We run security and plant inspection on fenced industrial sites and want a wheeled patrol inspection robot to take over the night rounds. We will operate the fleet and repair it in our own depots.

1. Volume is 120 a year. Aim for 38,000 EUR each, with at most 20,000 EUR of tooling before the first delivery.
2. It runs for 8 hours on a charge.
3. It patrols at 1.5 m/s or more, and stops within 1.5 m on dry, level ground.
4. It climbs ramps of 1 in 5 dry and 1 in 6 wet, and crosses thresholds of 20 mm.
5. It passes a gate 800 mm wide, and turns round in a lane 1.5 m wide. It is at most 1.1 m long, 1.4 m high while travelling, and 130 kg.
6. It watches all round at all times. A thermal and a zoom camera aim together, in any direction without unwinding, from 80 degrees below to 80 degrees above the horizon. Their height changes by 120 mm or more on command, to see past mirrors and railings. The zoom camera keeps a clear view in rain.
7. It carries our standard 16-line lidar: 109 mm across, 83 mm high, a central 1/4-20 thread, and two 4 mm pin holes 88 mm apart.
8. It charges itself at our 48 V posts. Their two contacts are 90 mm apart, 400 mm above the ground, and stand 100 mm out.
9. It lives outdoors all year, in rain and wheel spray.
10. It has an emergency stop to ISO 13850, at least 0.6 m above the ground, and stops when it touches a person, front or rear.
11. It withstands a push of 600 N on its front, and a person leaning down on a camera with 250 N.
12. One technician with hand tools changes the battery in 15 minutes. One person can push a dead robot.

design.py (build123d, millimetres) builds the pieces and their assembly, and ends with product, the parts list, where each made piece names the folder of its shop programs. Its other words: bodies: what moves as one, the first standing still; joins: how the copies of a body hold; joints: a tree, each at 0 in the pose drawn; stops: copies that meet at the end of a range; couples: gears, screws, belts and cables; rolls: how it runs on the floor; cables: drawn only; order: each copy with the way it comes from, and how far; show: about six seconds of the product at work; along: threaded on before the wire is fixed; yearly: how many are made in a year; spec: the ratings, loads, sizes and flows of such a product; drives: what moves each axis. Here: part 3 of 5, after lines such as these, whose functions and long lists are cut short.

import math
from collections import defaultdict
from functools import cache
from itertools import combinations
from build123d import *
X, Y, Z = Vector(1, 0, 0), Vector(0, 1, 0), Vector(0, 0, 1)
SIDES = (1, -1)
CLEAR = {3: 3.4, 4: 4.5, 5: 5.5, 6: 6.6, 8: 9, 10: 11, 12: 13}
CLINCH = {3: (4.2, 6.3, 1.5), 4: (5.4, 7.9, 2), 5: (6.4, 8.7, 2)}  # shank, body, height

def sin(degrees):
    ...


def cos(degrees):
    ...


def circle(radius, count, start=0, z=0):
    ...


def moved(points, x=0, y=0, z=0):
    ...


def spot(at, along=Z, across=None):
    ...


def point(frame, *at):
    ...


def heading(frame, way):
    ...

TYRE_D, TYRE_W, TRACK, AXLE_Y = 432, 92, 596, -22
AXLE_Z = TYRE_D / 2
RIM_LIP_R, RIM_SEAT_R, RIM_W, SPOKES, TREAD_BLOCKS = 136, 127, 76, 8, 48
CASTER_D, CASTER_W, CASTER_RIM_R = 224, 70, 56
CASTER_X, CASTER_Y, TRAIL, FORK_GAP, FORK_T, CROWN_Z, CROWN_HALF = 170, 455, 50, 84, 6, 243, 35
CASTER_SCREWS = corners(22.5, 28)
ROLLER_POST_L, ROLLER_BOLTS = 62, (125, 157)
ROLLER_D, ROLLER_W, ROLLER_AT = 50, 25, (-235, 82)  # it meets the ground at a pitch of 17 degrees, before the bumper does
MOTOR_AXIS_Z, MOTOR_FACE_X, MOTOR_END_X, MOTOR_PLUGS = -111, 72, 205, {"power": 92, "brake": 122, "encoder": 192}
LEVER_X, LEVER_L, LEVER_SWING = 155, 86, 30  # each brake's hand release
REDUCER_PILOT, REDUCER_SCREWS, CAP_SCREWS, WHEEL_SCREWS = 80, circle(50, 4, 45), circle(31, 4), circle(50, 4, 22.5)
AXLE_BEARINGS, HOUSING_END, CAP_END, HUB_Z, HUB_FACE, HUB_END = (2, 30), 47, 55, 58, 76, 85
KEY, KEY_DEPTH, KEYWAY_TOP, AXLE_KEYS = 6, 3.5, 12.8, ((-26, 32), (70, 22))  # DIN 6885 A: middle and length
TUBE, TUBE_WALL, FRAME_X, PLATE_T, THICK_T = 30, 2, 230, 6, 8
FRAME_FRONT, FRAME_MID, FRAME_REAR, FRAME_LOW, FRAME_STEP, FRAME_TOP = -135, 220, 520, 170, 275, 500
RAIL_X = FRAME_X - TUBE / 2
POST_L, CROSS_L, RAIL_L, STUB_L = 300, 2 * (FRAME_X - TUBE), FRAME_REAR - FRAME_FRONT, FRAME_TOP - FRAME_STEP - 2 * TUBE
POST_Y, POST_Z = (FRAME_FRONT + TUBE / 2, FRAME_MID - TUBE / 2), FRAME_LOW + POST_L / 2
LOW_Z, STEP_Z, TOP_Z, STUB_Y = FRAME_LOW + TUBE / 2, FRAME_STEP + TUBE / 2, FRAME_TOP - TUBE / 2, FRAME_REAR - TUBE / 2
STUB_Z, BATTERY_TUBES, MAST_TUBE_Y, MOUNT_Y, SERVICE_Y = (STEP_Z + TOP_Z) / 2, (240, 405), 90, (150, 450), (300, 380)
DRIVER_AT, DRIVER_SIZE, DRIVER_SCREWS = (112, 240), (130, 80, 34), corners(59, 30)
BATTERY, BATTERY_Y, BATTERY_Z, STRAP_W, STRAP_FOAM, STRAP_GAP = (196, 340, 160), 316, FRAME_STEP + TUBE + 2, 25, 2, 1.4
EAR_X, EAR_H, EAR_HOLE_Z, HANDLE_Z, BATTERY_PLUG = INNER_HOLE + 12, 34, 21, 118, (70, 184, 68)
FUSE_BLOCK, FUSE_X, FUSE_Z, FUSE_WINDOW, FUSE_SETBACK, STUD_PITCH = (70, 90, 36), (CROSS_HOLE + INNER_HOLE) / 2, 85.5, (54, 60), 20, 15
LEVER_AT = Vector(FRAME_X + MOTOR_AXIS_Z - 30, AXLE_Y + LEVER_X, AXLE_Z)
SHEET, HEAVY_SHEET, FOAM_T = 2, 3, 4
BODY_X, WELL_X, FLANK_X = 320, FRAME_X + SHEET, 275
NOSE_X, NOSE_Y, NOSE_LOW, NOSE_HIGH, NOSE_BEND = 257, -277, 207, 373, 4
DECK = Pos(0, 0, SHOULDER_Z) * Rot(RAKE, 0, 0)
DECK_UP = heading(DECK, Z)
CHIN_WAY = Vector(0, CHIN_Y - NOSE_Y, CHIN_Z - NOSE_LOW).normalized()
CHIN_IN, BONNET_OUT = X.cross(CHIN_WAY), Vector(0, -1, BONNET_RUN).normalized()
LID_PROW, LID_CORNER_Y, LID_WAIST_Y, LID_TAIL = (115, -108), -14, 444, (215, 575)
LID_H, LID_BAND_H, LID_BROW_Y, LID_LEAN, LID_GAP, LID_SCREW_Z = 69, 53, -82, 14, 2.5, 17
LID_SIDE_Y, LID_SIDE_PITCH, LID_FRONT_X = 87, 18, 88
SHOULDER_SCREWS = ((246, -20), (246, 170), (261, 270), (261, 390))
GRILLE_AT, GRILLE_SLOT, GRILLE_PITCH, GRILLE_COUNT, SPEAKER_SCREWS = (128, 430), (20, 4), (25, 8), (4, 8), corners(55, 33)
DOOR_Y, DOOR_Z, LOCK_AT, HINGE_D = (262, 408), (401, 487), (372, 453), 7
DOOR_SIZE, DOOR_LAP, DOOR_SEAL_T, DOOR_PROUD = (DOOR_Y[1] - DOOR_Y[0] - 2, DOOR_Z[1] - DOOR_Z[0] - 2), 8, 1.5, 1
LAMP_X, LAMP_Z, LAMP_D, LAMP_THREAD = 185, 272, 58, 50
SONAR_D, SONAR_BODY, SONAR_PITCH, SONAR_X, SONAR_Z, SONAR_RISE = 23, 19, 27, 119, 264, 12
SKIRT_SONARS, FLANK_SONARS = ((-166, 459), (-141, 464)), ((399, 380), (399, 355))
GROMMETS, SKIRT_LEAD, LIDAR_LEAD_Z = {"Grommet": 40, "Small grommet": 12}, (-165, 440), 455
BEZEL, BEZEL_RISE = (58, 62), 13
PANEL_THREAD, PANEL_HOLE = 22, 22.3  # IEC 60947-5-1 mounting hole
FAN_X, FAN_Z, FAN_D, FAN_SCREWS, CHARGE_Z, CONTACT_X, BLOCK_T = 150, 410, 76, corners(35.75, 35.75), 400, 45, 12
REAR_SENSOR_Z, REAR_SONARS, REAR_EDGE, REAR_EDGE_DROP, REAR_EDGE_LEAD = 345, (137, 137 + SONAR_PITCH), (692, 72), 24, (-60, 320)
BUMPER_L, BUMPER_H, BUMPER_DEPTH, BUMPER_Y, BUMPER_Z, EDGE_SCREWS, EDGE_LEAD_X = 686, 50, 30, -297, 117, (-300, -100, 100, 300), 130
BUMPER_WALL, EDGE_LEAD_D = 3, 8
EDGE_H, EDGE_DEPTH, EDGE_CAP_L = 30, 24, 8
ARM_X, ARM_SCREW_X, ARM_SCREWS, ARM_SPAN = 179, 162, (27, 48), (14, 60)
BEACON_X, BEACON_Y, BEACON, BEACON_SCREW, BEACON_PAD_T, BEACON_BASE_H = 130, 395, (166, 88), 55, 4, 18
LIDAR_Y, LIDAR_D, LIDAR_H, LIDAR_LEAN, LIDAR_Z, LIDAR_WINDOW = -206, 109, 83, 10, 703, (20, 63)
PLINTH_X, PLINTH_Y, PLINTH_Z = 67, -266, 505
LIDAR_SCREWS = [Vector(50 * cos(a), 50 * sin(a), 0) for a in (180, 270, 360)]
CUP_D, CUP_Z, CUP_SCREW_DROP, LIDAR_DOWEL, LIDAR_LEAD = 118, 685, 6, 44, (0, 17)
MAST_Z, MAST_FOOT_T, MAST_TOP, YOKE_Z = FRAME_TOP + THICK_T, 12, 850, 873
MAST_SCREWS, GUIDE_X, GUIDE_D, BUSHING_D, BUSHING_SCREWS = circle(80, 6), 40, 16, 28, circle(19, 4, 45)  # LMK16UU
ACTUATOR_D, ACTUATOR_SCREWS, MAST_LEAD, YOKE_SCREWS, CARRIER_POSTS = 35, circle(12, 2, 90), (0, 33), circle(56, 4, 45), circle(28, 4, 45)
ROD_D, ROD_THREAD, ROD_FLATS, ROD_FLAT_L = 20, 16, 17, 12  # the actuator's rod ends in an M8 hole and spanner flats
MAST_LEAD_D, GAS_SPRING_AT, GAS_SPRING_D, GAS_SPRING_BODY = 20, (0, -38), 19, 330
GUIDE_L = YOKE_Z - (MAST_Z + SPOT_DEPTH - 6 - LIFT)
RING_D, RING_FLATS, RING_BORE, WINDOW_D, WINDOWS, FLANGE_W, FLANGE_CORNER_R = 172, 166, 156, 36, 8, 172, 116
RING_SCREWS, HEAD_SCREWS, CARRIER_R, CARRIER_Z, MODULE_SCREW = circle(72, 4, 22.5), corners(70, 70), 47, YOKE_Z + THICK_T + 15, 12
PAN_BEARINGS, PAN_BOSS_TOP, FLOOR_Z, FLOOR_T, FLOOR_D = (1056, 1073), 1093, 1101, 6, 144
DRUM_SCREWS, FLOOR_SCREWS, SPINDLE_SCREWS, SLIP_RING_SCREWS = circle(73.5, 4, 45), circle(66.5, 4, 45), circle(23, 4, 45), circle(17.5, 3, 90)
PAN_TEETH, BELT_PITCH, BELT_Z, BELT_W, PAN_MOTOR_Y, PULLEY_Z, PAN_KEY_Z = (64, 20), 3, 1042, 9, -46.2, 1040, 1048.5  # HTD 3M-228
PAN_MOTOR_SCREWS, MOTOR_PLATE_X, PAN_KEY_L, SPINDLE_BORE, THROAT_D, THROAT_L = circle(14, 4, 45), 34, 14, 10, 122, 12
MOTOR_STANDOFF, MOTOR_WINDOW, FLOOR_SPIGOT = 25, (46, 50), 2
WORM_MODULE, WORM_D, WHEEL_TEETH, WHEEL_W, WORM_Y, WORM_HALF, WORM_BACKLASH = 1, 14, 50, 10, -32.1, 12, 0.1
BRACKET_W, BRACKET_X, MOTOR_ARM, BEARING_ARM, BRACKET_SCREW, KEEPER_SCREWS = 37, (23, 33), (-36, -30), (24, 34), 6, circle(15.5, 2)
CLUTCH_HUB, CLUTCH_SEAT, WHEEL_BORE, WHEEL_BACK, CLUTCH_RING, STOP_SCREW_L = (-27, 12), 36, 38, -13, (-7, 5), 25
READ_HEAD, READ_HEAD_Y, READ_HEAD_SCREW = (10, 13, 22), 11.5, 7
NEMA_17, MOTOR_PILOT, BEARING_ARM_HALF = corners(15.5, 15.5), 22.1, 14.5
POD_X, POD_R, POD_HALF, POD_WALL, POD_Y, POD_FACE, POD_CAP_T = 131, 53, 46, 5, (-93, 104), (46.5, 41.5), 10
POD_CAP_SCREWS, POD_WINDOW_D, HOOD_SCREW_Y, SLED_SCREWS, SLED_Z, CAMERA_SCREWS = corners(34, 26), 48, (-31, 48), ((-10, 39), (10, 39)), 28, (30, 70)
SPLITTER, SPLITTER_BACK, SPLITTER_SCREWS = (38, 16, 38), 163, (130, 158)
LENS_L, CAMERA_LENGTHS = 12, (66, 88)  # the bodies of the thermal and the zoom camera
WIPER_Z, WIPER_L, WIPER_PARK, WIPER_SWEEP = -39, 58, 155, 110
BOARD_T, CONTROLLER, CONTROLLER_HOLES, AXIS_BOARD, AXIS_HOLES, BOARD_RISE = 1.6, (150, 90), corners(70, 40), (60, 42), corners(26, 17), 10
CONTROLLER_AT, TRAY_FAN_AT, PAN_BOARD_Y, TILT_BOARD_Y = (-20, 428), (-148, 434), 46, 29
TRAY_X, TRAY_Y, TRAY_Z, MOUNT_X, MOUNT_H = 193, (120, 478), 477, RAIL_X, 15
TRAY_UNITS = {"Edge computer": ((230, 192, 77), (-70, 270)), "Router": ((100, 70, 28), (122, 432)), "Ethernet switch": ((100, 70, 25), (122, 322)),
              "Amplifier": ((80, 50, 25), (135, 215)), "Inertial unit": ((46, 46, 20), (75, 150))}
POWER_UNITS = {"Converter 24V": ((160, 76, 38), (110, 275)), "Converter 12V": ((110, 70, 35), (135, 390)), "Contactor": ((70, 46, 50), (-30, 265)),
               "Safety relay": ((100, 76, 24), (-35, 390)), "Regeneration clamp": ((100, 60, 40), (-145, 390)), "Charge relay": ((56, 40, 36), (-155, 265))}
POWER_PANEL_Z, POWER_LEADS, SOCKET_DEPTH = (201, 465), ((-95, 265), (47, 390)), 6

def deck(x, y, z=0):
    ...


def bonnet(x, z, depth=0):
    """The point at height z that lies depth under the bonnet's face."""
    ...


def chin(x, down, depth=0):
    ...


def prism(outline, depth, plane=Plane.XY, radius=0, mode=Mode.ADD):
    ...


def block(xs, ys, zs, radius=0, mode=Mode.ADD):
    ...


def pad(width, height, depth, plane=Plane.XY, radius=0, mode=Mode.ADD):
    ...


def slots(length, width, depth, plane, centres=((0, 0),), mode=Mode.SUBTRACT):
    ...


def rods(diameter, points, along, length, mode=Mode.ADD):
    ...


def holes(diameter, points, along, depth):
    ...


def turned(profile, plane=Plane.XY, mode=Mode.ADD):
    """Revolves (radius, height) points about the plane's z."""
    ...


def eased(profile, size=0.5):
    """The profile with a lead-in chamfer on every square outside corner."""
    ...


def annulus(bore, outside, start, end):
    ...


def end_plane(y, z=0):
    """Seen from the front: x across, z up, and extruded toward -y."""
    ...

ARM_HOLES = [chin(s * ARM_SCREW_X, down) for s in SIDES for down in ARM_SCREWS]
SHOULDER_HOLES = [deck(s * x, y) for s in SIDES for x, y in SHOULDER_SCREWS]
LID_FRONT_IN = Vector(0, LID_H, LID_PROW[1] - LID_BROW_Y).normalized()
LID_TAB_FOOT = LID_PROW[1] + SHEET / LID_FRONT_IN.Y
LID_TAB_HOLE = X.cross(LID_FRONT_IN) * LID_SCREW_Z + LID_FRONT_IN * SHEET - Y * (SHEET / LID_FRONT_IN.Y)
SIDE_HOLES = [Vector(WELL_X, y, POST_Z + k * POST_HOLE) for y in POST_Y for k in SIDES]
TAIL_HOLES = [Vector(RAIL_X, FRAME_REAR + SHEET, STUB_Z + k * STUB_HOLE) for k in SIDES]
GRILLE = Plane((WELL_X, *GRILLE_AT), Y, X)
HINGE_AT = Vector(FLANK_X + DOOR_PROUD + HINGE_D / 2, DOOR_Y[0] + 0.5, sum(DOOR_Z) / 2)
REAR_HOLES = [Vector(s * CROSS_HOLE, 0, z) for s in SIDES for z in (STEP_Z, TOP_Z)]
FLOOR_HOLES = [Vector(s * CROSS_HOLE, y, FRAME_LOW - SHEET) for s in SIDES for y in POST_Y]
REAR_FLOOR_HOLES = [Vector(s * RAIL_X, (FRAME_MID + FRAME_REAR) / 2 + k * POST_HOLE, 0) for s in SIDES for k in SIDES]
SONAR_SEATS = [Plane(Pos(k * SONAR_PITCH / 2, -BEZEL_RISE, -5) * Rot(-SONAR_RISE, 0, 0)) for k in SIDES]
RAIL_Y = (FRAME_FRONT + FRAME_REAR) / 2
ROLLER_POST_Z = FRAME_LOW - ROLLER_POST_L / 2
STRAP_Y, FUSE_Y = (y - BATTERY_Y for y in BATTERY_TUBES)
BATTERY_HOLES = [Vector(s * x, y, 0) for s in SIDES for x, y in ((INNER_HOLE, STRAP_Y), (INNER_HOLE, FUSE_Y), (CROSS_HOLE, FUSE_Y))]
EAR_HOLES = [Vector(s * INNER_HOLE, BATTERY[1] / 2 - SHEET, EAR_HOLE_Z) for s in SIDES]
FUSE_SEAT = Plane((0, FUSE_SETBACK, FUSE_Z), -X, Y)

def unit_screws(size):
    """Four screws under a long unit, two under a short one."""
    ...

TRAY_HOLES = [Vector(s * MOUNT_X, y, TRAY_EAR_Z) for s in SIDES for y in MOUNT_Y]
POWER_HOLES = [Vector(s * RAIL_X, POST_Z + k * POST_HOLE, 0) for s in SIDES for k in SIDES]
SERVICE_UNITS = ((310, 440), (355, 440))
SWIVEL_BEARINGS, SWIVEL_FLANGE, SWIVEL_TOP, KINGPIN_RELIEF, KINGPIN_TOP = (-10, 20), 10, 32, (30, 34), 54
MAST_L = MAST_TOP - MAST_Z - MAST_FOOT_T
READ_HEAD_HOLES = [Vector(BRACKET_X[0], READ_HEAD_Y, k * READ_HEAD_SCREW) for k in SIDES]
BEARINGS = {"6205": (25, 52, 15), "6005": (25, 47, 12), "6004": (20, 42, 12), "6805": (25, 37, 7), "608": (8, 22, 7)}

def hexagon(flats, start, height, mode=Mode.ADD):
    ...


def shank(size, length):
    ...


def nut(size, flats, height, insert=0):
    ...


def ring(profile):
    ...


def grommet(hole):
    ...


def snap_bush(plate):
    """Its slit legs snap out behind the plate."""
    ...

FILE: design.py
def make_foot_bush():
    return snap_bush(MAST_FOOT_T)


def make_bumper_bush():
    """Rubber, a little thicker than its holes."""
    wall = EDGE_LEAD_D / 2 + 0.3
    return ring([(2.2, -BUMPER_DEPTH), (wall - 0.6, -BUMPER_DEPTH), (wall, 1 - BUMPER_DEPTH), (wall, 0), (wall + 1.5, 0), (wall + 1.5, 1.5), (2.2, 1.5)])


def make_grommet():
    return grommet(GROMMETS["Grommet"])


def make_small_grommet():
    return grommet(GROMMETS["Small grommet"])


def make_tray_standoff():
    return ring(annulus(3, CLINCH[3][0], 0, SHEET + BOARD_RISE))


def hex_standoff(size, height):
    with BuildPart() as part:
        hexagon(1.75 * size, 0, height)
        turned([*shank(size, size + 1), (size / 2, 0), (0, 0)])
        holes(size, [(0, 0, height)], -Z, 7)
    return part.part


def make_board_standoff():
    return hex_standoff(3, BOARD_RISE)


def make_carrier_standoff():
    return hex_standoff(4, CARRIER_Z - YOKE_Z - THICK_T)


def make_motor_standoff():
    return hex_standoff(4, MOTOR_STANDOFF)


@cache
def make_bearing_ring(name, inner):
    bore, outside, width = BEARINGS[name]
    race = bore + 0.32 * (outside - bore)
    return ring(eased(annulus(bore, race, 0, width) if inner else annulus(race + 0.6, outside, 0, width), 0.3))


def lip_seal(bore, outside, width):
    return ring([(bore / 2, 1), (bore / 2 + 1, 0), (outside / 2 - 0.5, 0), (outside / 2, 0.5), (outside / 2, width), (bore / 2 + 1, width), (bore / 2, 2.5)])


def make_axle_seal():
    return lip_seal(25, 40, 7)


def make_pan_seal():
    return lip_seal(32, 47, 7)


def make_tilt_seal():
    return lip_seal(30, 37, 4)


@cache
def make_key(length):
    """Lies along z, and stands out along x."""
    with BuildPart() as part:
        slots(length, KEY, KEY, Plane((0, 0, 0), Z, X), mode=Mode.ADD)
    return part.part


def make_rubber_mount():
    with BuildPart() as part:
        turned([*shank(5, 12), (2.5, 0), (10, 0), (10, MOUNT_H), (2.5, MOUNT_H), (2.5, MOUNT_H - 8), (0, MOUNT_H - 8)])
    return part.part


# ---- Bought running gear

WHEEL_MID = TRACK / 2 - FRAME_X
RIM_FACE, RIM_PAD = WHEEL_MID + RIM_W / 2, HUB_FACE + 12


def tyre(radius, width, seat, lip, between, blocks):
    half = width / 2
    with BuildPart() as part:
        with BuildSketch(Plane.XZ) as section:
            with BuildLine():
                Polyline((lip, -between), (seat, -between), (seat, between), (lip, between), (lip, between + 3))
                ThreePointArc((lip, between + 3), ((lip + radius) / 2, half), (radius - 14, half - 5))
                ThreePointArc((radius - 14, half - 5), (radius, 0), (radius - 14, 5 - half))
                ThreePointArc((radius - 14, 5 - half), ((lip + radius) / 2, -half), (lip, -between - 3))
                Line((lip, -between - 3), (lip, -between))
            make_face()
            with Locations(*[(radius - sink, s * share * width) for sink, share in ((0, 0.09), (4.5, 0.24)) for s in SIDES]):
                Rectangle(9, 3.5, mode=Mode.SUBTRACT)
        revolve(section.sketch, Axis.Z)
        for s in SIDES:
            with PolarLocations(radius - 7, blocks, 180 / blocks * (s > 0)):
                with Locations(Pos(0, 0, s * half * 0.72) * Rot(s * 15, -s * 28, 0)):
                    Box(10, 4.5, half * 0.7, mode=Mode.SUBTRACT)
    return part.part


@cache
def make_tyre():
    return tyre(TYRE_D / 2, TYRE_W, RIM_SEAT_R, RIM_LIP_R, RIM_W / 2 - 5, TREAD_BLOCKS)


@cache
def make_rim():
    back = RIM_FACE - RIM_W
    with BuildPart() as part:
        turned([(RIM_SEAT_R - 5, back), (RIM_LIP_R, back), (RIM_LIP_R, back + 5), (RIM_SEAT_R, back + 5), (RIM_SEAT_R, RIM_FACE - 5), (RIM_LIP_R, RIM_FACE - 5),
                (RIM_LIP_R, RIM_FACE - 1), (RIM_LIP_R - 4, RIM_FACE), (RIM_SEAT_R - 5, RIM_FACE - 2)])
        turned(annulus(50.2, 66, HUB_FACE, RIM_PAD + 10))
        for k in range(SPOKES):
            with BuildSketch(Plane(Pos(0, 0, RIM_PAD - 2) * Rot(0, 0, 360 * k / SPOKES))):
                with BuildLine():
                    ThreePointArc((30, -4), (75, 3), (RIM_SEAT_R - 3, -11))
                    Line((RIM_SEAT_R - 3, -11), (RIM_SEAT_R - 3, 12))
                    ThreePointArc((RIM_SEAT_R - 3, 12), (75, 10), (30, 3))
                    Line((30, 3), (30, -4))
                make_face()
            extrude(amount=RIM_FACE - RIM_PAD - 1)
        turned([(0, RIM_PAD + 10), (34, RIM_PAD + 10), (80, RIM_FACE - 2), (0, RIM_FACE)], mode=Mode.SUBTRACT)
        for p in WHEEL_SCREWS:
            slots(42, 20, RIM_PAD - HUB_FACE, Plane(p * 0.8 + Z * HUB_FACE, p.normalized(), Z), mode=Mode.ADD)
        holes(CLEAR[10], moved(WHEEL_SCREWS, z=HUB_FACE), Z, 12)
        holes(50.2, [(0, 0, HUB_FACE)], Z, 30)
    return part.part


def make_hub_cap():
    seat = RIM_PAD + 10
    return ring([(22, RIM_PAD + 2), (25.1, RIM_PAD + 2), (25.1, seat), (31, seat), (30, seat + 11), (26, seat + 15), (14, seat + 17.5), (0, seat + 18), (0, seat + 14), (22, seat + 12)])


@cache
def make_caster_tyre():
    return tyre(CASTER_D / 2, CASTER_W, CASTER_RIM_R - 6, CASTER_RIM_R, 24, 28)


def make_caster_rim():
    half = [(9.05, 40), (20, 40), (20, 6), (40, 6), (47, 14), (47, 27), (CASTER_RIM_R, 27), (CASTER_RIM_R, 24), (CASTER_RIM_R - 6, 24)]
    return ring(half + [(r, -z) for r, z in reversed(half)])


def make_caster_sleeve():
    return ring(annulus(12.2, 18, -FORK_GAP / 2, FORK_GAP / 2))


def make_roller():
    half = ROLLER_W / 2
    return ring([(6.05, -half), (ROLLER_D / 2 - 3, -half), (ROLLER_D / 2, 3 - half), (ROLLER_D / 2, half - 3), (ROLLER_D / 2 - 3, half), (6.05, half)])


def make_roller_sleeve():
    return ring(annulus(8.2, 12, -TUBE / 2, TUBE / 2))


def make_reducer():
    with BuildPart() as part:
        pad(90, 90, 10, Plane.XY.offset(-PLATE_T - 10), 8)
        turned([(0, -146), (38, -146), (38, -76), (40, -76), (40, -PLATE_T + 2.5), (17.6, -PLATE_T + 2.5), (17.6, -56), (0, -56)])
        holes(35.2, [(0, 0, -56)], Z, 60)
        pad(60, 60, MOTOR_FACE_X - 20, Plane((20, 0, MOTOR_AXIS_Z), Y, X), 5)
        holes(CLEAR[6], moved(REDUCER_SCREWS, z=-PLATE_T), -Z, 10)
    return part.part


def make_reducer_output():
    with BuildPart() as part:
        turned(annulus(20, 35, -55.9, -PLATE_T + 2))
        block((0, KEYWAY_TOP), (-KEY / 2, KEY / 2), (-56, 0), mode=Mode.SUBTRACT)
    return part.part


def make_drive_motor():
    with BuildPart() as part:
        pad(60, 60, 105, Plane((MOTOR_FACE_X, 0, MOTOR_AXIS_Z), Y, X), 10)
        rods(56, [(MOTOR_FACE_X, 0, MOTOR_AXIS_Z)], X, MOTOR_END_X - MOTOR_FACE_X)
        rods(16, [(x, 0, MOTOR_AXIS_Z) for x in MOTOR_PLUGS.values()], -Z, 42)
        holes(8.1, [(LEVER_X, 0, MOTOR_AXIS_Z - 30)], Z, 8)
    return part.part


def make_brake_lever():
    """From its pivot on the motor's side; it hangs along x, through the floor pan. Swung to the rear it holds the brake open."""
    with BuildPart() as part:
        turned([(0, -7.9), (4, -7.9), (4, 0), (8, 0), (8, 8), (0, 8)])
        block((0, LEVER_L), (-5, 5), (3, 8), 4)
    return part.part


def make_servo_driver():
    length, width, height = DRIVER_SIZE
    with BuildPart() as part:
        pad(length, width, 3, radius=3)
        pad(length - 26, width, height)
        pad(96, 12, 8, Plane.XY.offset(height))
        holes(CLEAR[4], DRIVER_SCREWS, Z, 3)
    return part.part


# ---- Bought electrics


def make_battery():
    """A handle on each end; at the rear two fixing ears, and a keyed power and data plug."""
    end, (plug_x, plug_y, plug_z) = BATTERY[1] / 2, BATTERY_PLUG
    with BuildPart() as part:
        pad(*BATTERY, radius=8)
        chamfer(part.edges().group_by(Axis.Z)[-1], 3)
        for s in SIDES:
            prism([(x, s * (end + out)) for x, out in ((-62, 0), (-62, 28), (62, 28), (62, 0), (52, 0), (52, 21), (-52, 21), (-52, 0))], 14, Plane.XY.offset(HANDLE_Z - 7))
        block((-EAR_X, EAR_X), (end - SHEET, end), (8, EAR_H))
        holes(CLEAR[5], EAR_HOLES, Y, SHEET)
        block((plug_x - 50, plug_x), (end, plug_y + 8), (plug_z - 16, plug_z + 16))
    return part.part


def make_fuse_block():
    """The fuses face +z, under a cover; twelve terminals stand out at the back."""
    with BuildPart() as part:
        pad(*FUSE_BLOCK, radius=3)
        pad(FUSE_WINDOW[0] - 2, FUSE_WINDOW[1] - 2, -10, radius=3)
        holes(4, unit_screws(FUSE_BLOCK), Z, 9)
    return part.part

@cache
def make_unit(name):
    """A cased unit with a row of keyed sockets on each long side, and tapped holes under it."""
    (length, width, height), _ = (TRAY_UNITS | POWER_UNITS)[name]
    with BuildPart() as part:
        pad(length, width, height, radius=3)
        pad(length * 0.8, width + 2 * SOCKET_DEPTH, 10, Plane.XY.offset(height / 2 - 5))
        if length > 105:
            with Locations((0, 0, height)):
                with GridLocations(10, 0, int(length / 10) - 1, 1):
                    Box(6, width, height / 2.5, mode=Mode.SUBTRACT)
        holes(4, unit_screws((length, width)), Z, 9)
    return part.part


def panel_unit(above, depth):
    """A fitting on an M22 neck; above: its profile over the panel, from the rim to the axis."""
    return ring([(0, -depth), (PANEL_THREAD / 2 - 1, -depth), (PANEL_THREAD / 2, 1 - depth), (PANEL_THREAD / 2, 0), *above])


def make_air_sensor():
    return panel_unit([(19, 0), (19, 19), (0, 19)], 14)


def make_air_sensor_cap():
    return ring([(0, 19), (19.5, 19), (19.5, 24), (17, 28), (0, 28)])


def make_microphone():
    return panel_unit([(13, 0), (12, 2), (7, 2), (7, 13), (6, 14), (0, 14)], 14)


def make_dock_sensor():
    return panel_unit([(14, 0), (14, 3), (9, 7), (0, 8)], 14)


def make_satellite_antenna():
    return panel_unit([(25, 0), (25, 8), (21, 18), (12, 24), (0, 25)], 14)


def make_power_button():
    return panel_unit([(16, 0), (15, 2.5), (11, 2.5), (11, 1), (10, 1), (10, 2.5), (0, 2.5)], 26)


def make_antenna():
    return panel_unit([(25, 0), (25, 5), (17, 11), (6, 16), (4, 38), (1.5, 40), (1.5, 84), (4.5, 86), (4.5, 114), (1.5, 116), (1.5, 172), (2.5, 173), (2.5, 184), (0, 184)], 14)


def make_stop_button():
    return panel_unit([(15, 0), (15, 10), (10, 10), (10, 18), (20, 18), (20, 25), (14, 30), (0, 31)], 36)


def make_isolator():
    return panel_unit([(19, 0), (19, 6), (14, 6), (12, 16), (0, 16)], 40)


def make_charge_socket():
    return panel_unit([(14, 0), (14, 10), (9, 10), (9, 3), (0, 3)], 26)


def make_lock_body():
    return ring([(7.05, -14), (PANEL_THREAD / 2, -14), (PANEL_THREAD / 2, 0), (13, 0), (12, 3), (7.05, 3)])


def make_lock_barrel():
    with BuildPart() as part:
        rods(14, [(0, 0, -15)], Z, 18)
        pad(8, 8, 1.8, Plane.XY.offset(-16.8))
        pad(8, 1.6, 6, Plane.XY.offset(-3), mode=Mode.SUBTRACT)
        holes(4, [(0, 0, -17)], Z, 9)
    return part.part


def make_lock_tongue():
    """Its edges are ramped, and draw the door onto its seal."""
    grip = -2 * SHEET - DOOR_PROUD
    with BuildPart() as part:
        prism([(-9, -17), (22, -17), (22, grip - 2), (38, grip - 2), (38, grip - 1), (34, grip), (20, grip), (20, -15), (-9, -15)], 16, Plane.XZ.offset(-8))
        for s in SIDES:
            prism([(s * 8, grip - 1), (s * 8, grip), (s * 4, grip)], 16, Plane.YZ.offset(22), mode=Mode.SUBTRACT)
        pad(8.1, 8.1, 1.8, Plane.XY.offset(-16.8), mode=Mode.SUBTRACT)
        holes(CLEAR[4], [(0, 0, -17)], Z, 2)
    return part.part


def make_hinge_pin():
    """With the three knuckles of the fixed leaf."""
    with BuildPart() as part:
        rods(4, [(0, 0, -40)], Z, 80)
        for low, high in ((-40, -24.05), (-7.95, 7.95), (24.05, 40)):
            rods(HINGE_D, [(0, 0, low)], Z, high - low)
            block((-HINGE_D / 2 - DOOR_PROUD, -1), (-7, -0.8), (low, high))
    return part.part


def make_hinge_barrel():
    with BuildPart() as part:
        for low, high in ((-24, -8), (8, 24)):
            turned(annulus(4.1, HINGE_D, low, high))
            block((-HINGE_D / 2, -2.2), (0.8, 7), (low, high))
        block((-HINGE_D / 2, -2.2), (4, 12), (-40, 40))
    return part.part


def make_sonar():
    return ring([(0, -18), (SONAR_BODY / 2, -18), (SONAR_BODY / 2, 0), (SONAR_D / 2, 0), (SONAR_D / 2 - 1, 2), (8, 2), (8, 1), (7.2, 1), (7.2, 2), (0, 2)])


def make_lamp():
    with BuildPart() as part:
        turned([(0, -28), (LAMP_THREAD / 2 - 1, -28), (LAMP_THREAD / 2, -27), (LAMP_THREAD / 2, 0), (LAMP_D / 2, 0), (LAMP_D / 2 - 1, 2), (0, 2)])
        with Locations((0, 0, 2), *circle(19.5, 9, 10, 2), *circle(10, 3, 30, 2)):
            Cone(1.5, 4.8, 4, align=(Align.CENTER, Align.CENTER, Align.MAX), mode=Mode.SUBTRACT)
    return part.part


def make_beacon_base():
    with BuildPart() as part:
        with BuildSketch():
            RectangleRounded(*BEACON, 12)
        extrude(amount=BEACON_BASE_H, taper=14)
        holes(4, [(k * BEACON_SCREW, 0, 0) for k in SIDES], Z, 9)
    return part.part


@cache
def make_beacon_lens():
    with BuildPart() as part:
        pad(BEACON[0] - 7, BEACON[1] - 7, 13, Plane.XY.offset(BEACON_BASE_H), 11)
        fillet(part.edges().group_by(Axis.Z)[-1], 8)
    return part.part


def make_speaker():
    with BuildPart() as part:
        pad(120, 76, 36, radius=5)
        turned([(0, 0), (31, 0), (12, 12), (0, 9)], mode=Mode.SUBTRACT)
        holes(4, SPEAKER_SCREWS, Z, 9)
    return part.part


def make_fan():
    with BuildPart() as part:
        pad(80, 80, 25, radius=4)
        turned(annulus(32, FAN_D, 0, 25), mode=Mode.SUBTRACT)
        with PolarLocations(27, 7):
            with Locations((0, 0, 12)):
                Box(26, 18, 1.2, rotation=(40, 0, 0))
        holes(4, FAN_SCREWS, Z, 25)
    return part.part


def make_fan_filter():
    with BuildPart() as part:
        pad(84, 84, 8, radius=5)
        slots(60, 5, 8, Plane.XY, [(0, 8 * k - 28) for k in range(8)])
        holes(CLEAR[4], FAN_SCREWS, Z, 8)
    return part.part


def edge_profile(depth, length):
    with BuildSketch(Plane.YZ) as section:
        Polygon((0, -EDGE_H / 2), (0, EDGE_H / 2), (-depth, EDGE_H / 2), (-depth, -EDGE_H / 2), align=None)
        fillet(section.vertices().group_by(Axis.X)[0], 13)
    extrude(section.sketch, length / 2, both=True)


EDGE_L = BUMPER_L + 6 - 2 * EDGE_CAP_L


def make_safety_edge():
    with BuildPart() as part:
        edge_profile(EDGE_DEPTH, EDGE_L)
        holes(4, [(x, 0, 0) for x in EDGE_SCREWS], -Y, 8)
    return part.part


def make_edge_cap():
    with BuildPart() as part:
        edge_profile(EDGE_DEPTH, EDGE_CAP_L)
    return part.part


def make_rear_edge():
    """Deep enough to trip and stop the robot before the lid's tail strikes"""
    with BuildPart() as part:
        edge_profile(REAR_EDGE[1], REAR_EDGE[0])
        holes(4, [(x, 0, 0) for x in EDGE_SCREWS], -Y, 8)
    return part.part


def make_bumper_plug():
    with BuildPart() as part:
        pad(BUMPER_DEPTH, BUMPER_H, 3, radius=6)
        pad(BUMPER_DEPTH - 6, BUMPER_H - 6, 14, Plane.XY.offset(-14), 3)
    return part.part


def make_lidar():
    low, high = LIDAR_WINDOW
    with BuildPart() as part:
        turned(eased([(0, 0), (LIDAR_D / 2, 0), (LIDAR_D / 2, low), (LIDAR_D / 2 - 1, low), (LIDAR_D / 2 - 1, high), (LIDAR_D / 2, high), (LIDAR_D / 2, LIDAR_H), (0, LIDAR_H)], 1))
        holes(6.35, [(0, 0, 0)], Z, 8)
        holes(4.1, [(s * LIDAR_DOWEL, 0, 0) for s in SIDES], Z, 6)
    return part.part


# ---- Bought parts of mast and head


def make_linear_bushing():
    with BuildPart() as part:
        rods(48, [(0, 0, 0)], Z, 6)
        pad(37, 37, 6, mode=Mode.INTERSECT)
        rods(BUSHING_D, [(0, 0, 0)], -Z, 31)
        holes(GUIDE_D + 0.04, [(0, 0, 6)], -Z, 37)
        holes(CLEAR[4], BUSHING_SCREWS, Z, 6)
    return part.part


def make_guide_shaft():
    return ring(eased([(0, 16), (4, 16), (4, 0), (GUIDE_D / 2, 0), (GUIDE_D / 2, GUIDE_L), (4, GUIDE_L), (4, GUIDE_L - 16), (0, GUIDE_L - 16)]))


ROD_TOP = YOKE_Z - MAST_Z - MAST_FOOT_T


def make_lift_actuator():
    with BuildPart() as part:
        turned([(0, 0), (ACTUATOR_D / 2, 0), (ACTUATOR_D / 2, MAST_L + 4), (10.05, MAST_L + 4), (10.05, 120), (0, 120)])
        holes(5, ACTUATOR_SCREWS, Z, 11)
    return part.part


def make_lift_rod():
    with BuildPart() as part:
        turned(eased(annulus(0, ROD_D, 122, ROD_TOP), 1))
        holes(8, [(0, 0, ROD_TOP)], -Z, ROD_THREAD)
        for s in SIDES:
            pad(ROD_D, 2 * ROD_FLAT_L, ROD_D - ROD_FLATS, Plane((s * ROD_FLATS / 2, 0, ROD_TOP), Y, X * s), mode=Mode.SUBTRACT)
    return part.part


def make_gas_spring():
    """From the mast's foot; a stud at its top holds it in the yoke."""
    low = ROD_TOP - GAS_SPRING_BODY
    return ring([(4.05, low), (GAS_SPRING_D / 2, low), (GAS_SPRING_D / 2, ROD_TOP), (4, ROD_TOP), (4, ROD_TOP + 19), (0, ROD_TOP + 19), (0, ROD_TOP - 20), (4.05, ROD_TOP - 20)])


def make_gas_spring_rod():
    return ring([*shank(8, 10), (4, 0), (6, 0), (6, 5), (4, 5), (4, ROD_TOP - 32), (0, ROD_TOP - 32)])


def ring_module(barrel):
    with BuildPart() as part:
        pad(32, 32, 5, radius=2)
        turned(barrel)
        holes(CLEAR[3], [(0, k * MODULE_SCREW, 0) for k in SIDES], Z, 5)
    return part.part


def make_ring_camera():
    return ring_module([(0, 5), (7, 5), (7, 20), (8.5, 20), (8.5, 28), (5, 28), (0, 26.5)])


def make_infrared_lamp():
    return ring_module([(0, 5), (6, 5), (8.5, 24), (8.5, 27), (0, 27)])


def make_ring_window():
    return ring([(0, 0), (WINDOW_D / 2, 0), (WINDOW_D / 2, 2), (10, 2), (9, 1), (0, 2)])


@cache
def make_pod_window():
    return ring(annulus(0, POD_WINDOW_D, 0, 2))


def pod_module(width, length):
    with BuildPart() as part:
        pad(width, 2 * SLED_Z, length, Plane.XY.offset(-length - LENS_L), 3)
        turned([(0, -LENS_L), (21, -LENS_L), (21, -1), (18, -1), (0, -4)])
        holes(3, [(0, SLED_Z, -back) for back in CAMERA_SCREWS], -Y, 6)
    return part.part


def make_zoom_camera():
    return pod_module(50, CAMERA_LENGTHS[1])


def make_thermal_camera():
    return pod_module(44, CAMERA_LENGTHS[0])


def make_poe_splitter():
    """It hangs under the sled, behind the camera."""
    width, height, length = SPLITTER
    with BuildPart() as part:
        block((-width / 2, width / 2), (SLED_Z - height, SLED_Z), (-SPLITTER_BACK, length - SPLITTER_BACK), 2)
        holes(3, [(0, SLED_Z, -back) for back in SPLITTER_SCREWS], -Y, 6)
    return part.part


def make_wiper_motor():
    return ring([(0, -30), (6, -30), (6, 0), (4, 0), (4, 7), (1.55, 7), (1.55, -6), (0, -6)])


def flatted_shaft(diameter, start, end, flat_from):
    with BuildPart() as part:
        rods(diameter, [(0, 0, start)], Z, end - start)
        block((-5, 5), (diameter / 2 - 0.5, 5), (flat_from, end), mode=Mode.SUBTRACT)
    return part.part


def make_wiper_shaft():
    return flatted_shaft(3, -5.9, 17, 12)


def make_wiper_arm():
    with BuildPart() as part:
        rods(9, [(0, 0, 12)], Z, 6)
        block((0, WIPER_L), (-2.2, 2.2), (14, 16), 1)
        block((0, 26), (-3.5, 3.5), (14, 19), 1)  # the holder, with the arm's spring in it
        add(make_wiper_shaft(), mode=Mode.SUBTRACT)
    return part.part


def make_wiper_blade():
    """It presses 0.3 into the window."""
    with BuildPart() as part:
        block((14, WIPER_L), (-0.7, 0.7), (POD_CAP_T - 0.3, 14))
    return part.part


def stepper(start, length):
    pad(42, 42, length, Plane.XY.offset(start - length), 5)


def make_tilt_motor():
    with BuildPart() as part:
        stepper(0, 37)
        chamfer(part.edges().group_by(Axis.Z)[-1], 1.2)
        rods(22, [(0, 0, 0)], Z, 2)
        holes(5.1, [(0, 0, 2)], -Z, 28)
        holes(3, NEMA_17, -Z, 5)
    return part.part


def make_tilt_rotor():
    return flatted_shaft(5, -25.9, 21, 6)


def make_scale_ring():
    """It also keeps the worm wheel on its hub."""
    return ring(annulus(CLUTCH_SEAT + 0.1, 44, WHEEL_W / 2 + 0.1, CLUTCH_HUB[1]))


def make_read_head():
    """About the worm's axis."""
    with BuildPart() as part:
        pad(*READ_HEAD[1:], -READ_HEAD[0], Plane((BRACKET_X[0], READ_HEAD_Y, 0), Y, X), 2)
        holes(3, READ_HEAD_HOLES, -X, 8)
    return part.part


def make_pan_motor():
    with BuildPart() as part:
        rods(36, [(0, 0, 0)], -Z, 27)
        stepper(-27, 43)
        rods(22, [(0, 0, 0)], Z, 2)
        holes(8.1, [(0, 0, 2)], -Z, 20)
        holes(3, PAN_MOTOR_SCREWS, -Z, 7)
    return part.part


def make_pan_output():
    return flatted_shaft(8, -17.9, 23, 3)


PULLEY_R = [teeth * BELT_PITCH / math.pi / 2 - 0.38 for teeth in PAN_TEETH]
BELT_LOW, GRUB_H = BELT_Z - PULLEY_Z, -4


def pulley_teeth(which):
    holes(1.8, circle(PULLEY_R[which] - 0.3, PAN_TEETH[which], 0, BELT_LOW - 1), Z, BELT_W + 2)


def make_pan_pulley():
    """Flanged above the belt, as the motor's pulley is below it."""
    top, rim = PAN_BEARINGS[0] - PULLEY_Z, BELT_LOW + BELT_W + 1
    with BuildPart() as part:
        turned([(12.5, 0), (22, 0), (22, BELT_LOW - 1), (PULLEY_R[0], BELT_LOW - 1), (PULLEY_R[0], rim), (33, rim), (33, rim + 1), (22, rim + 1), (22, top - 1), (16, top - 1), (16, top), (12.5, top)])
        pulley_teeth(0)
        block((0, 15.2), (-KEY / 2, KEY / 2), (0, top), mode=Mode.SUBTRACT)
    return part.part


def make_motor_pulley():
    top = BELT_LOW + BELT_W + 1
    with BuildPart() as part:
        turned([(4, -8), (8, -8), (8, 0), (11, 0), (11, 1), (PULLEY_R[1], 1), (PULLEY_R[1], top), (4, top)])
        pulley_teeth(1)
        holes(3, [(0, 0, GRUB_H)], Y, 9)
    return part.part


def make_pan_belt():
    big, small = PULLEY_R
    lean = math.degrees(math.asin((big - small) / -PAN_MOTOR_Y))
    with BuildPart() as part:
        for more, mode in ((1.2, Mode.ADD), (0, Mode.SUBTRACT)):
            a, b = Vector(cos(lean), -sin(lean)) * (big + more), Vector(cos(lean), -sin(lean)) * (small + more) + Y * PAN_MOTOR_Y
            with BuildSketch():
                with BuildLine():
                    ThreePointArc(a, (0, big + more), (-a.X, a.Y))
                    Line((-a.X, a.Y), (-b.X, b.Y))
                    ThreePointArc((-b.X, b.Y), (0, PAN_MOTOR_Y - small - more), b)
                    Line(b, a)
                make_face()
            extrude(amount=BELT_W, mode=mode)
    return part.part


def make_slip_ring():
    with BuildPart() as part:
        turned([(0, -42), (11, -42), (11, -2.5), (22, -2.5), (22, 0), (4, 0), (4, -20), (0, -20)])
        holes(CLEAR[3], SLIP_RING_SCREWS, -Z, 2.5)
    return part.part


def make_slip_ring_rotor():
    return ring(annulus(0, 7.8, -19.9, 15))


def make_rotor_sleeve():
    """Squeezed between rotor and spindle, it drives the slip ring and forgives its runout."""
    return ring(annulus(7.6, SPINDLE_BORE + 0.3, 0, 8))


# ---- Where each copy goes, what it moves with, and in which order
#
# Screws take thread locker. The flanges of camera ring, head and lidar post, the top seams of the side panels, and screws through outer walls take sealant. Neither is drawn
# Service, all without power
#   Two levers under the floor release the wheel brakes, and the robot can be pushed.
#   The rear panel opens both fuse blocks and the battery, which slides out backward; the floor pan opens the drives and the power panel.
#   With the head off, the screw in the actuator's rod comes out through the camera carrier's slot, and the sleeve is lifted by hand.
#   With the lidar post off, the lid then slides up the mast and swings round, clear of the tray. A second technician holds it until the depot's clamp and strut are set.
#   Each pod's back opens its camera, the hatch the tilt's clutch, and the head plate the pan drive. Once nut, pulley and key are off, the pan base
#   slides off its spindle, and four screws let the neck floor out with the worm drive on it.

PLACES, BODIES, JOINS, STANDARD = defaultdict(list), defaultdict(list, chassis=[]), [], {}
HERE = Location()


class Bench:
    """A sub-assembly: its places and ways are given in its own frame."""

    def __init__(self, name, body, frame=HERE):
        self.name, self.body, self.frame, self.steps = name, body, frame, []

    def copy(self, piece, at=HERE, body=None):
        PLACES[piece].append(self.frame * at)
        name = f"{piece}-{len(PLACES[piece])}"
        BODIES[body or self.body].append(name)
        return name

    def step(self, names, way=None, travel=50, **more):
        self.steps.append({"put": names, **({"from": list(heading(self.frame, way)), "travel": travel} if way else {}), **more})
        return names

    def put(self, piece, at=HERE, way=None, travel=50, body=None, **joins):
        """One copy; joins: weld=..., press=..., glue=..., each a copy or a list of them."""
        name = self.step([self.copy(piece, at, body)], way, travel)[0]
        for kind, others in joins.items():
            JOINS.extend([name, other, kind] for other in ([others] if isinstance(others, str) else others))
        return name

    def several(self, piece, points, way, travel=20, body=None, **joins):
        """Copies side by side, each with its z along the way it comes from."""
        names = self.step([self.copy(piece, spot(p, way), body) for p in points], way, travel)
        JOINS.extend([name, other, kind] for kind, other in joins.items() for name in names)
        return names

    def screws(self, size, length, points, way, kind="Screw", body=None, travel=None):
        piece = f"{kind} M{size}x{length}"
        STANDARD[piece] = {"bought": f"{ {'Screw': 'ISO4762', 'Button screw': 'ISO7380', 'Set screw': 'ISO4026'}[kind]} M{size}x{length}"}
        return self.several(piece, points, way, travel or length + 3, body)

    def buttons(self, size, length, points, way, body=None):
        return self.screws(size, length, points, way, "Button screw", body)

    def bearing(self, name, at, way, travel, shaft, housing):
        """shaft, housing: the body of each ring."""
        STANDARD.update({f"{ring} ring {name}": {"bought": f"BEARING {name}"} for ring in ("Inner", "Outer")})
        return self.step([self.copy(f"Inner ring {name}", at, shaft), self.copy(f"Outer ring {name}", at, housing)], way, travel)

    def fitting(self, piece, at, way, thickness, *with_it, nut="Panel nut", across=None):
        """A unit that goes through a panel, and its nut behind."""
        names = self.step([self.copy(p, spot(at, way, across), body) for p, body in ((piece, None), *with_it)], way, 45)
        self.several(nut, [Vector(at) - way * thickness], -way, 45)
        return names

    def take(self, other, way=None, travel=50):
        self.steps.append({"group": other.name, "steps": other.steps})
        self.step([f"@{other.name}"], way, travel)


def press(*pairs):
    JOINS.extend([a, b, "press"] for a, b in pairs)


robot = Bench("robot", "chassis")
HAND = {1: "left", -1: "right"}

# The frame is MIG welded in a jig
frame = Bench("frame", "chassis")
side_frames = {}
for s in SIDES:
    side = Bench(f"{HAND[s]} side frame", "chassis")
    rail = side.put("Top rail", spot((s * RAIL_X, RAIL_Y, TOP_Z), Y, Z))
    posts = [side.put("Frame post", spot((s * RAIL_X, y, POST_Z), Z * -s, X * s), -Z, weld=rail) for y in POST_Y]
    stub = side.put("Rear post", spot((s * RAIL_X, STUB_Y, STUB_Z), Z, Y), -Z, weld=rail)
    bearer = side.put("Frame post", spot((s * RAIL_X, (FRAME_MID + FRAME_REAR) / 2, STEP_Z), Y, -Z), -Z, weld=[posts[1], stub])
    side.put("Motor plate", spot((s * (FRAME_X - PLATE_T / 2) - PLATE_T / 2, AXLE_Y, AXLE_Z), X, Y), X * s, weld=posts)
    side_frames[s] = side, {"rail": rail, "front": posts[0], "middle": posts[1], "bearer": bearer}
frame.take(side_frames[1][0])
CROSS_TUBES = [(POST_Y[0], LOW_Z, -Z, "front"), (POST_Y[1], LOW_Z, -Z, "middle"), (BATTERY_TUBES[0], STEP_Z, Z, "bearer"), (BATTERY_TUBES[1], STEP_Z, Z, "bearer"),
               (STUB_Y, STEP_Z, Y, "bearer"), (STUB_Y, TOP_Z, Y, "rail"), (-MAST_TUBE_Y, TOP_Z, -Z, "rail"), (MAST_TUBE_Y, TOP_Z, -Z, "rail")]
tubes = [frame.put("Cross tube", spot((0, y, z), X, face), -X, weld=[side[on] for _, side in side_frames.values()]) for y, z, face, on in CROSS_TUBES]
frame.take(side_frames[-1][0], -X)
frame.put("Caster plate", Pos(0, CASTER_Y, FRAME_STEP), -Z, weld=tubes[3:5] + [side["bearer"] for _, side in side_frames.values()])
frame.put("Mast plate", Pos(0, 0, FRAME_TOP), Z, weld=tubes[6:])
for s in SIDES:
    stay = frame.put("Bumper stay", spot((s * ARM_SCREW_X, FRAME_FRONT, LOW_Z), -Y, Z), -Y, weld=tubes[0])
    frame.put("Stay pad", spot(chin(s * ARM_SCREW_X, 0, SHEET), CHIN_IN, CHIN_WAY), -CHIN_IN, weld=stay)
frame.put("Roller post", Pos(0, POST_Y[0], ROLLER_POST_Z), -Z, weld=tubes[0])
robot.take(frame)
FRAME_TUBES = {f"{piece}-{k}": (at, length) for piece, length in (("Top rail", RAIL_L), ("Frame post", POST_L), ("Rear post", STUB_L), ("Cross tube", CROSS_L)) for k, at in enumerate(PLACES[piece], 1)}


def rivet_nuts(points, way):
    """Set in the coated frame, each in the tube whose face it lies on."""
    for nut, p in zip(robot.several("Rivet nut", points, way, 15), points):
        for tube, (at, length) in FRAME_TUBES.items():
            local = point(at.inverse(), Vector(p))
            if max(abs(local.X), abs(local.Y)) < TUBE / 2 + 0.1 and abs(local.Z) < length / 2:
                JOINS.append([nut, tube, "crimp"])


def flip(s, points):
    return [Vector(s * p.X, p.Y, p.Z) for p in map(Vector, points)]


rivet_nuts(moved(REAR_FLOOR_HOLES, z=FRAME_STEP) + moved(FLOOR_HOLES, z=SHEET), -Z)
rivet_nuts(moved(BATTERY_HOLES, 0, BATTERY_Y, BATTERY_Z - SHEET) + moved(TRAY_HOLES, z=-SHEET - MOUNT_H), Z)
rivet_nuts([(p.X, FRAME_FRONT, p.Y) for p in POWER_HOLES], -Y)
rivet_nuts(moved(TAIL_HOLES + flip(-1, TAIL_HOLES), y=-SHEET) + moved(REAR_HOLES, y=FRAME_REAR), Y)
rivet_nuts(moved(SIDE_HOLES, -SHEET) + [(FRAME_X, y, TOP_Z) for y in SERVICE_Y], X)
rivet_nuts(flip(-1, moved(SIDE_HOLES, -SHEET)), -X)

robot.put("Rear floor", Pos(0, 0, FRAME_STEP - SHEET), -Z, 120)
robot.buttons(5, 10, moved(REAR_FLOOR_HOLES, z=FRAME_STEP - SHEET), -Z)

AXLES = {s: spot((s * FRAME_X, AXLE_Y, AXLE_Z), X * s, Y) for s in SIDES}
for s in SIDES:
    wheel, inward = f"{HAND[s]} wheel", X * -s
    driver = spot((s * (FRAME_X - PLATE_T), *DRIVER_AT), inward, Y)
    robot.put("Servo driver", driver, inward, 40)
    robot.screws(4, 8, [point(driver, p + Z * 3) for p in DRIVER_SCREWS], inward)

    shaft = Bench(f"{HAND[s]} axle", wheel, AXLES[s])
    axle = shaft.put("Axle")
    rings = [shaft.bearing("6205", Pos(0, 0, z), way, 90, wheel, "chassis") for z, way in zip(AXLE_BEARINGS, (-Z, Z))]
    cartridge = Bench(f"{HAND[s]} axle cartridge", "chassis", AXLES[s])
    housing = cartridge.put("Axle housing")
    cartridge.take(shaft, Z, 100)
    cap = cartridge.put("Bearing cap", HERE, Z, 70)
    cartridge.put("Axle seal", Pos(0, 0, CAP_END - 7), Z, 70, press=cap)
    cartridge.screws(4, 16, moved(CAP_SCREWS, z=CAP_END), Z)
    for middle, length in AXLE_KEYS:
        cartridge.put(f"Key 6x{length}", Pos(10 - KEY_DEPTH, 0, middle), X, 10, wheel, press=axle)
    press(*[pair for inner, outer in rings for pair in ((inner, axle), (outer, housing))])
    robot.take(cartridge, X * s, 60)
    corner = Bench("", "chassis", AXLES[s])
    lever = AXLES[s].inverse() * spot(flip(s, [LEVER_AT])[0], inward, -Z)
    corner.step([corner.copy("Reducer"), corner.copy("Drive motor"), corner.copy("Reducer output", HERE, wheel), corner.copy("Brake lever", lever, f"{HAND[s]} lever")], -Z, 50)
    corner.screws(6, 25, moved(REDUCER_SCREWS, z=-PLATE_T - 10), -Z, travel=165)
    robot.steps += corner.steps

    fork_body, caster_body, swivel = f"{HAND[s]} fork", f"{HAND[s]} caster", Pos(s * CASTER_X, CASTER_Y, FRAME_STEP)
    head = Bench(f"{HAND[s]} swivel head", "chassis", swivel)
    housing = head.put("Swivel housing")
    rings = [head.bearing("6004", Pos(0, 0, SWIVEL_BEARINGS[0]), -Z, 20, fork_body, "chassis")]
    head.put("Swivel spacer", HERE, Z, 35, fork_body)
    rings += [head.bearing("6004", Pos(0, 0, SWIVEL_BEARINGS[1]), Z, 20, fork_body, "chassis")]
    robot.take(head, -Z, 50)
    robot.screws(6, 16, [point(swivel, p - Z * SWIVEL_FLANGE) for p in CASTER_SCREWS], -Z)
    fork, bolt = Bench(f"{HAND[s]} caster fork", fork_body, swivel), Vector(0, TRAIL, CASTER_D / 2 - FRAME_STEP)
    crown = fork.put("Fork crown", Pos(0, 0, CROWN_Z - FRAME_STEP))
    fork.put("Kingpin", HERE, Z, weld=crown)
    for x in (FORK_GAP / 2, -FORK_GAP / 2 - FORK_T):
        fork.put("Fork leg", Pos(bolt + X * x), -Z, weld=crown)
    fork.step([fork.copy(piece, spot(bolt, X), body) for piece, body in (("Caster sleeve", None), ("Caster rim", caster_body), ("Caster tyre", caster_body))], -Z, 150)
    fork.several("Caster bolt", [bolt + X * (FORK_GAP / 2 + FORK_T)], X, 125)
    fork.several("Lock nut M12", [bolt - X * (FORK_GAP / 2 + FORK_T)], -X, 30)
    press(*[(outer, housing) for _, outer in rings])
    robot.take(fork, -Z, 80)
    robot.several("Lock nut M16", [point(swivel, 0, 0, SWIVEL_TOP)], Z, 30, fork_body)

robot.put("Floor pan", HERE, -Z, 120)
robot.buttons(5, 10, FLOOR_HOLES, -Z)

for x in (TUBE / 2, -TUBE / 2 - FORK_T):
    robot.put("Roller cheek", Pos(x, 0, 0), -Z, 80)
robot.step([robot.copy(piece, spot((0, *ROLLER_AT), X), body) for piece, body in (("Roller sleeve", None), ("Roller", "roller"))], -Z, 60)
for s, piece in zip(SIDES, ("Roller bolt", "Lock nut M8")):
    robot.several(piece, moved([(0, *ROLLER_AT), *[(0, POST_Y[0], z) for z in ROLLER_BOLTS]], s * (TUBE / 2 + FORK_T)), X * s, 60)

BAY = Pos(0, BATTERY_Y, BATTERY_Z)
bay = Bench("battery tray", "chassis", BAY)
plate = bay.put("Battery tray")
bay.several("Clinch nut M5", moved(EAR_HOLES, y=-SHEET), -Y, 5, press=plate)
robot.take(bay, Z, 220)
strap = Bench("battery strap", "chassis", BAY * Pos(0, STRAP_Y, 0))
band = strap.put("Battery strap")
strap.put("Strap foam", Pos(0, 0, BATTERY[2]), -Z, 20, glue=band)
robot.take(strap, Z, 220)
for s, piece in zip(SIDES, ("Fuse block", "Branch fuse block")):
    fuses = Bench(piece.lower(), "chassis", BAY * Pos(s * FUSE_X, FUSE_Y, 0))
    fuses.put("Fuse bracket")
    fuses.put(piece, Location(FUSE_SEAT), Y, 15)
    fuses.buttons(4, 8, map(FUSE_SEAT.from_local_coords, moved(unit_screws(FUSE_BLOCK), z=-SHEET)), -Y)
    robot.take(fuses, Z, 220)
robot.screws(5, 16, moved(BATTERY_HOLES, 0, BATTERY_Y, BATTERY_Z + SHEET), Z)


def load_panel(bench, units, level):
    for name, (size, at) in units.items():
        bench.put(name, Pos(*at, level), Z)
        bench.buttons(4, 8, moved(unit_screws(size), *at, level - SHEET), -Z)


POWER = spot((0, FRAME_FRONT - SHEET, 0), Y, -X)
power = Bench("power panel", "chassis", POWER)
power.put("Power panel")
power.several("Grommet", [(x, z, 0) for x, z in POWER_LEADS], -Z)
load_panel(power, POWER_UNITS, SHEET)
robot.take(power, -Y, 60)
robot.screws(5, 10, [point(POWER, p) for p in POWER_HOLES], -Y)

service = Bench("service panel", "chassis", Pos(FRAME_X, 0, 0))
service.put("Service panel")
for piece, (y, z) in zip(("Isolator", "Charge socket"), SERVICE_UNITS):
    service.fitting(piece, (HEAVY_SHEET, y, z), X, HEAVY_SHEET)
robot.take(service, X, 60)
robot.screws(5, 10, [(FRAME_X + HEAVY_SHEET, y, TOP_Z) for y in SERVICE_Y], X)

LOCK = spot((FLANK_X + DOOR_PROUD, *LOCK_AT), X, Y)
for s in SIDES:
    wall = Bench(f"{HAND[s]} wall", "chassis")
    panel = wall.put("Door side panel" if s > 0 else "Plain side panel")
    wall.several("Clinch nut M5", flip(s, [deck(x, y, -2 * SHEET) for x, y in SHOULDER_SCREWS]), -DECK_UP, 30, press=panel)
    if s > 0:
        flap = Bench("door", "door")
        door = flap.put("Door", Pos(FLANK_X - SHEET + DOOR_PROUD, 0, 0))
        leaves = flap.step([flap.copy("Hinge pin", Pos(HINGE_AT), "chassis"), flap.copy("Hinge barrel", Pos(HINGE_AT))], X, 10)
        wall.take(flap, X, 10)
        jamb = Bench("door stop", "chassis")  # bonded in once the panel is welded and coated
        stop = jamb.put("Door stop", Pos(FLANK_X - 2 * SHEET, 0, 0))
        jamb.put("Door seal", Pos(FLANK_X - SHEET, 0, 0), X, 10, glue=stop)
        wall.take(jamb, -X, 10)
        JOINS += [[leaves[0], panel, "weld"], [leaves[1], door, "weld"], [stop, panel, "glue"]]
        wall.step([wall.copy("Lock body", LOCK, "door"), wall.copy("Lock barrel", LOCK, "lock")], X, 25)
        wall.several("Panel nut", [point(LOCK, 0, 0, -SHEET)], -X, 25, "door")
        wall.put("Lock tongue", LOCK, -X, 25, "lock")
        wall.buttons(4, 8, [point(LOCK, 0, 0, -17)], -X, "lock")
    wall.several("Sonar", [(s * FLANK_X, y, z) for y, z in FLANK_SONARS], X * s, 25, glue=panel)
    wall.several("Small grommet", [(s * WELL_X, *SKIRT_LEAD)], X * s)
    wall.put("Well seal", Pos(s * (WELL_X + FOAM_T / 2) - FOAM_T / 2, 0, 0), X * s, 10, glue=panel)
    wall.put("Speaker", spot((s * FRAME_X, *GRILLE_AT), X * -s, Y), X * -s)
    wall.buttons(4, 8, flip(s, map(GRILLE.from_local_coords, SPEAKER_SCREWS)), X * s)
    robot.take(wall, X * s, 170)
    robot.buttons(5, 10, flip(s, SIDE_HOLES), X * s)
    robot.buttons(5, 10, flip(s, TAIL_HOLES), Y)

# The nose is TIG welded, dressed and coated before its fittings go in
nose = Bench("nose", "chassis")
wrap = nose.put("Nose")
for x in (BODY_X - SHEET, -BODY_X):
    nose.put("Skirt", Pos(x, 0, 0), X * (x / abs(x)), 10, weld=wrap)
skirts = {1: "Skirt-1", -1: "Skirt-2"}
stand = Bench("plinth", "chassis")
plinth = stand.put("Plinth")
stand.several("Clinch nut M4", moved(LIDAR_SCREWS, 0, LIDAR_Y, PLINTH_Z - HEAVY_SHEET), -Z, 5, press=plinth)
nose.take(stand, Z, 130)
JOINS.append([plinth, wrap, "weld"])
for x in (PLINTH_X - HEAVY_SHEET, -PLINTH_X):
    nose.put("Plinth cheek", Pos(x, 0, 0), X * (x / abs(x)), 10, weld=[plinth, wrap])

BRACKETS = [("Lid bracket", Pos(s * (BODY_X - SHEET), LID_SIDE_Y, 0) * Rot(0, 0, 90 * s)) for s in SIDES] + [("Lid bracket", Pos(0, LID_TAIL[1] - SHEET, 0) * Rot(0, 0, 180))]
BRACKETS += [("Lid tab", Pos(s * LID_FRONT_X, LID_TAB_FOOT, 0)) for s in SIDES]
for k, (piece, at) in enumerate(BRACKETS):
    bracket = Bench(f"lid bracket {k + 1}", "chassis", DECK * at)
    angle = bracket.put(piece)
    if piece == "Lid tab":
        bracket.several("Clinch nut M4", [LID_TAB_HOLE + LID_FRONT_IN * SHEET], LID_FRONT_IN, 5, press=angle)
    else:
        bracket.several("Clinch nut M4", [(s * LID_SIDE_PITCH / 2, SHEET, LID_SCREW_Z) for s in SIDES], Y, 5, press=angle)
    nose.take(bracket, DECK_UP, 20)
    JOINS.append([angle, wrap, "weld"])
for s in SIDES:
    nose.several("Sonar", [(s * BODY_X, y, z) for y, z in SKIRT_SONARS], X * s, 25, glue=skirts[s])
    nose.fitting("Lamp", (s * LAMP_X, NOSE_Y, LAMP_Z), -Y, SHEET, nut="Lamp nut")
    at = Location(end_plane(NOSE_Y, SONAR_Z + BEZEL_RISE)) * Pos(s * SONAR_X, 0, 0)
    bezel = nose.put("Sonar bezel", at, Y, 20, glue=wrap)
    nose.several("Sonar", [point(at, seat.origin) for seat in SONAR_SEATS], heading(at, SONAR_SEATS[0].z_dir), 30, glue=bezel)
nose.several("Grommet", [bonnet(0, LIDAR_LEAD_Z) - BONNET_OUT * SHEET], -BONNET_OUT)
robot.take(nose, heading(DECK, -Y), 760)
robot.buttons(5, 10, SHOULDER_HOLES, DECK_UP)

bumper, BUMPER = Bench("bumper", "chassis"), Pos(0, BUMPER_Y, BUMPER_Z)
bar = bumper.put("Bumper bar", BUMPER)
for piece in ("Left bumper arm", "Right bumper arm"):
    bumper.put(piece, HERE, Y, weld=bar)
bumper.several("Bumper bush", [point(BUMPER, EDGE_LEAD_X, BUMPER_DEPTH / 2, 0)], Y, 35, press=bar)
EDGE = BUMPER * Pos(0, -BUMPER_DEPTH / 2, 0)
bumper.step([bumper.copy("Safety edge", EDGE), *[bumper.copy("Edge cap", EDGE * Pos(s * (EDGE_L + EDGE_CAP_L) / 2, 0, 0)) for s in SIDES]], -Y)
bumper.step([bumper.copy("Screw M4x8", spot(point(BUMPER, x, 3 - BUMPER_DEPTH / 2, 0), Y)) for x in EDGE_SCREWS], Y, 40)
for s in SIDES:
    bumper.put("Bumper plug", BUMPER * spot((s * BUMPER_L / 2, 0, 0), X * s, Y), X * s, 20, press=bar)
robot.take(bumper, -CHIN_IN, 40)
robot.screws(5, 10, [p - CHIN_IN * HEAVY_SHEET for p in ARM_HOLES], -CHIN_IN)

for s in SIDES:
    corner = Bench("", f"{HAND[s]} wheel", AXLES[s])
    corner.put("Hub", HERE, Z, 60)
    corner.put("Axle washer", Pos(0, 0, HUB_END), Z, 30)
    corner.several("Lock nut M16", [(0, 0, HUB_END + 3)], Z, 30)
    corner.step([corner.copy("Rim"), corner.copy("Tyre", Pos(0, 0, WHEEL_MID)), corner.copy("Hub cap")], Z, 100)
    corner.screws(10, 25, moved(WHEEL_SCREWS, z=RIM_PAD), Z)
    robot.steps += corner.steps

robot.several("Rubber mount", moved(TRAY_HOLES, z=-SHEET - MOUNT_H), Z, 50)
tray = Bench("electronics", "chassis")
plate = tray.put("Electronics tray")
tray.step([tray.copy("Tray standoff", Pos(p)) for p in moved(CONTROLLER_HOLES, *CONTROLLER_AT, TRAY_Z - SHEET)], -Z, 15)
press(*[(f"Tray standoff-{k + 1}", plate) for k in range(4)])
load_panel(tray, TRAY_UNITS, TRAY_Z)
tray.put("Fan", Pos(*TRAY_FAN_AT, TRAY_Z), Z)  # it sends the rear fans' air through the lid, along the computer's fins
tray.buttons(4, 8, moved(FAN_SCREWS, *TRAY_FAN_AT, TRAY_Z - SHEET), -Z)
tray.put("Controller board", Pos(*CONTROLLER_AT, TRAY_Z + BOARD_RISE), Z)
tray.screws(3, 6, moved(CONTROLLER_HOLES, *CONTROLLER_AT, TRAY_Z + BOARD_RISE + BOARD_T), Z)
robot.take(tray, Z, 100)
robot.screws(5, 8, TRAY_HOLES, Z)

mast = Bench("mast", "chassis")
foot = mast.put("Mast foot", Pos(0, 0, MAST_Z))
tube = mast.put("Mast tube", Pos(0, 0, MAST_Z + MAST_FOOT_T), Z, weld=foot)
top = mast.put("Mast head", Pos(0, 0, MAST_TOP - THICK_T), Z, 20, weld=tube)
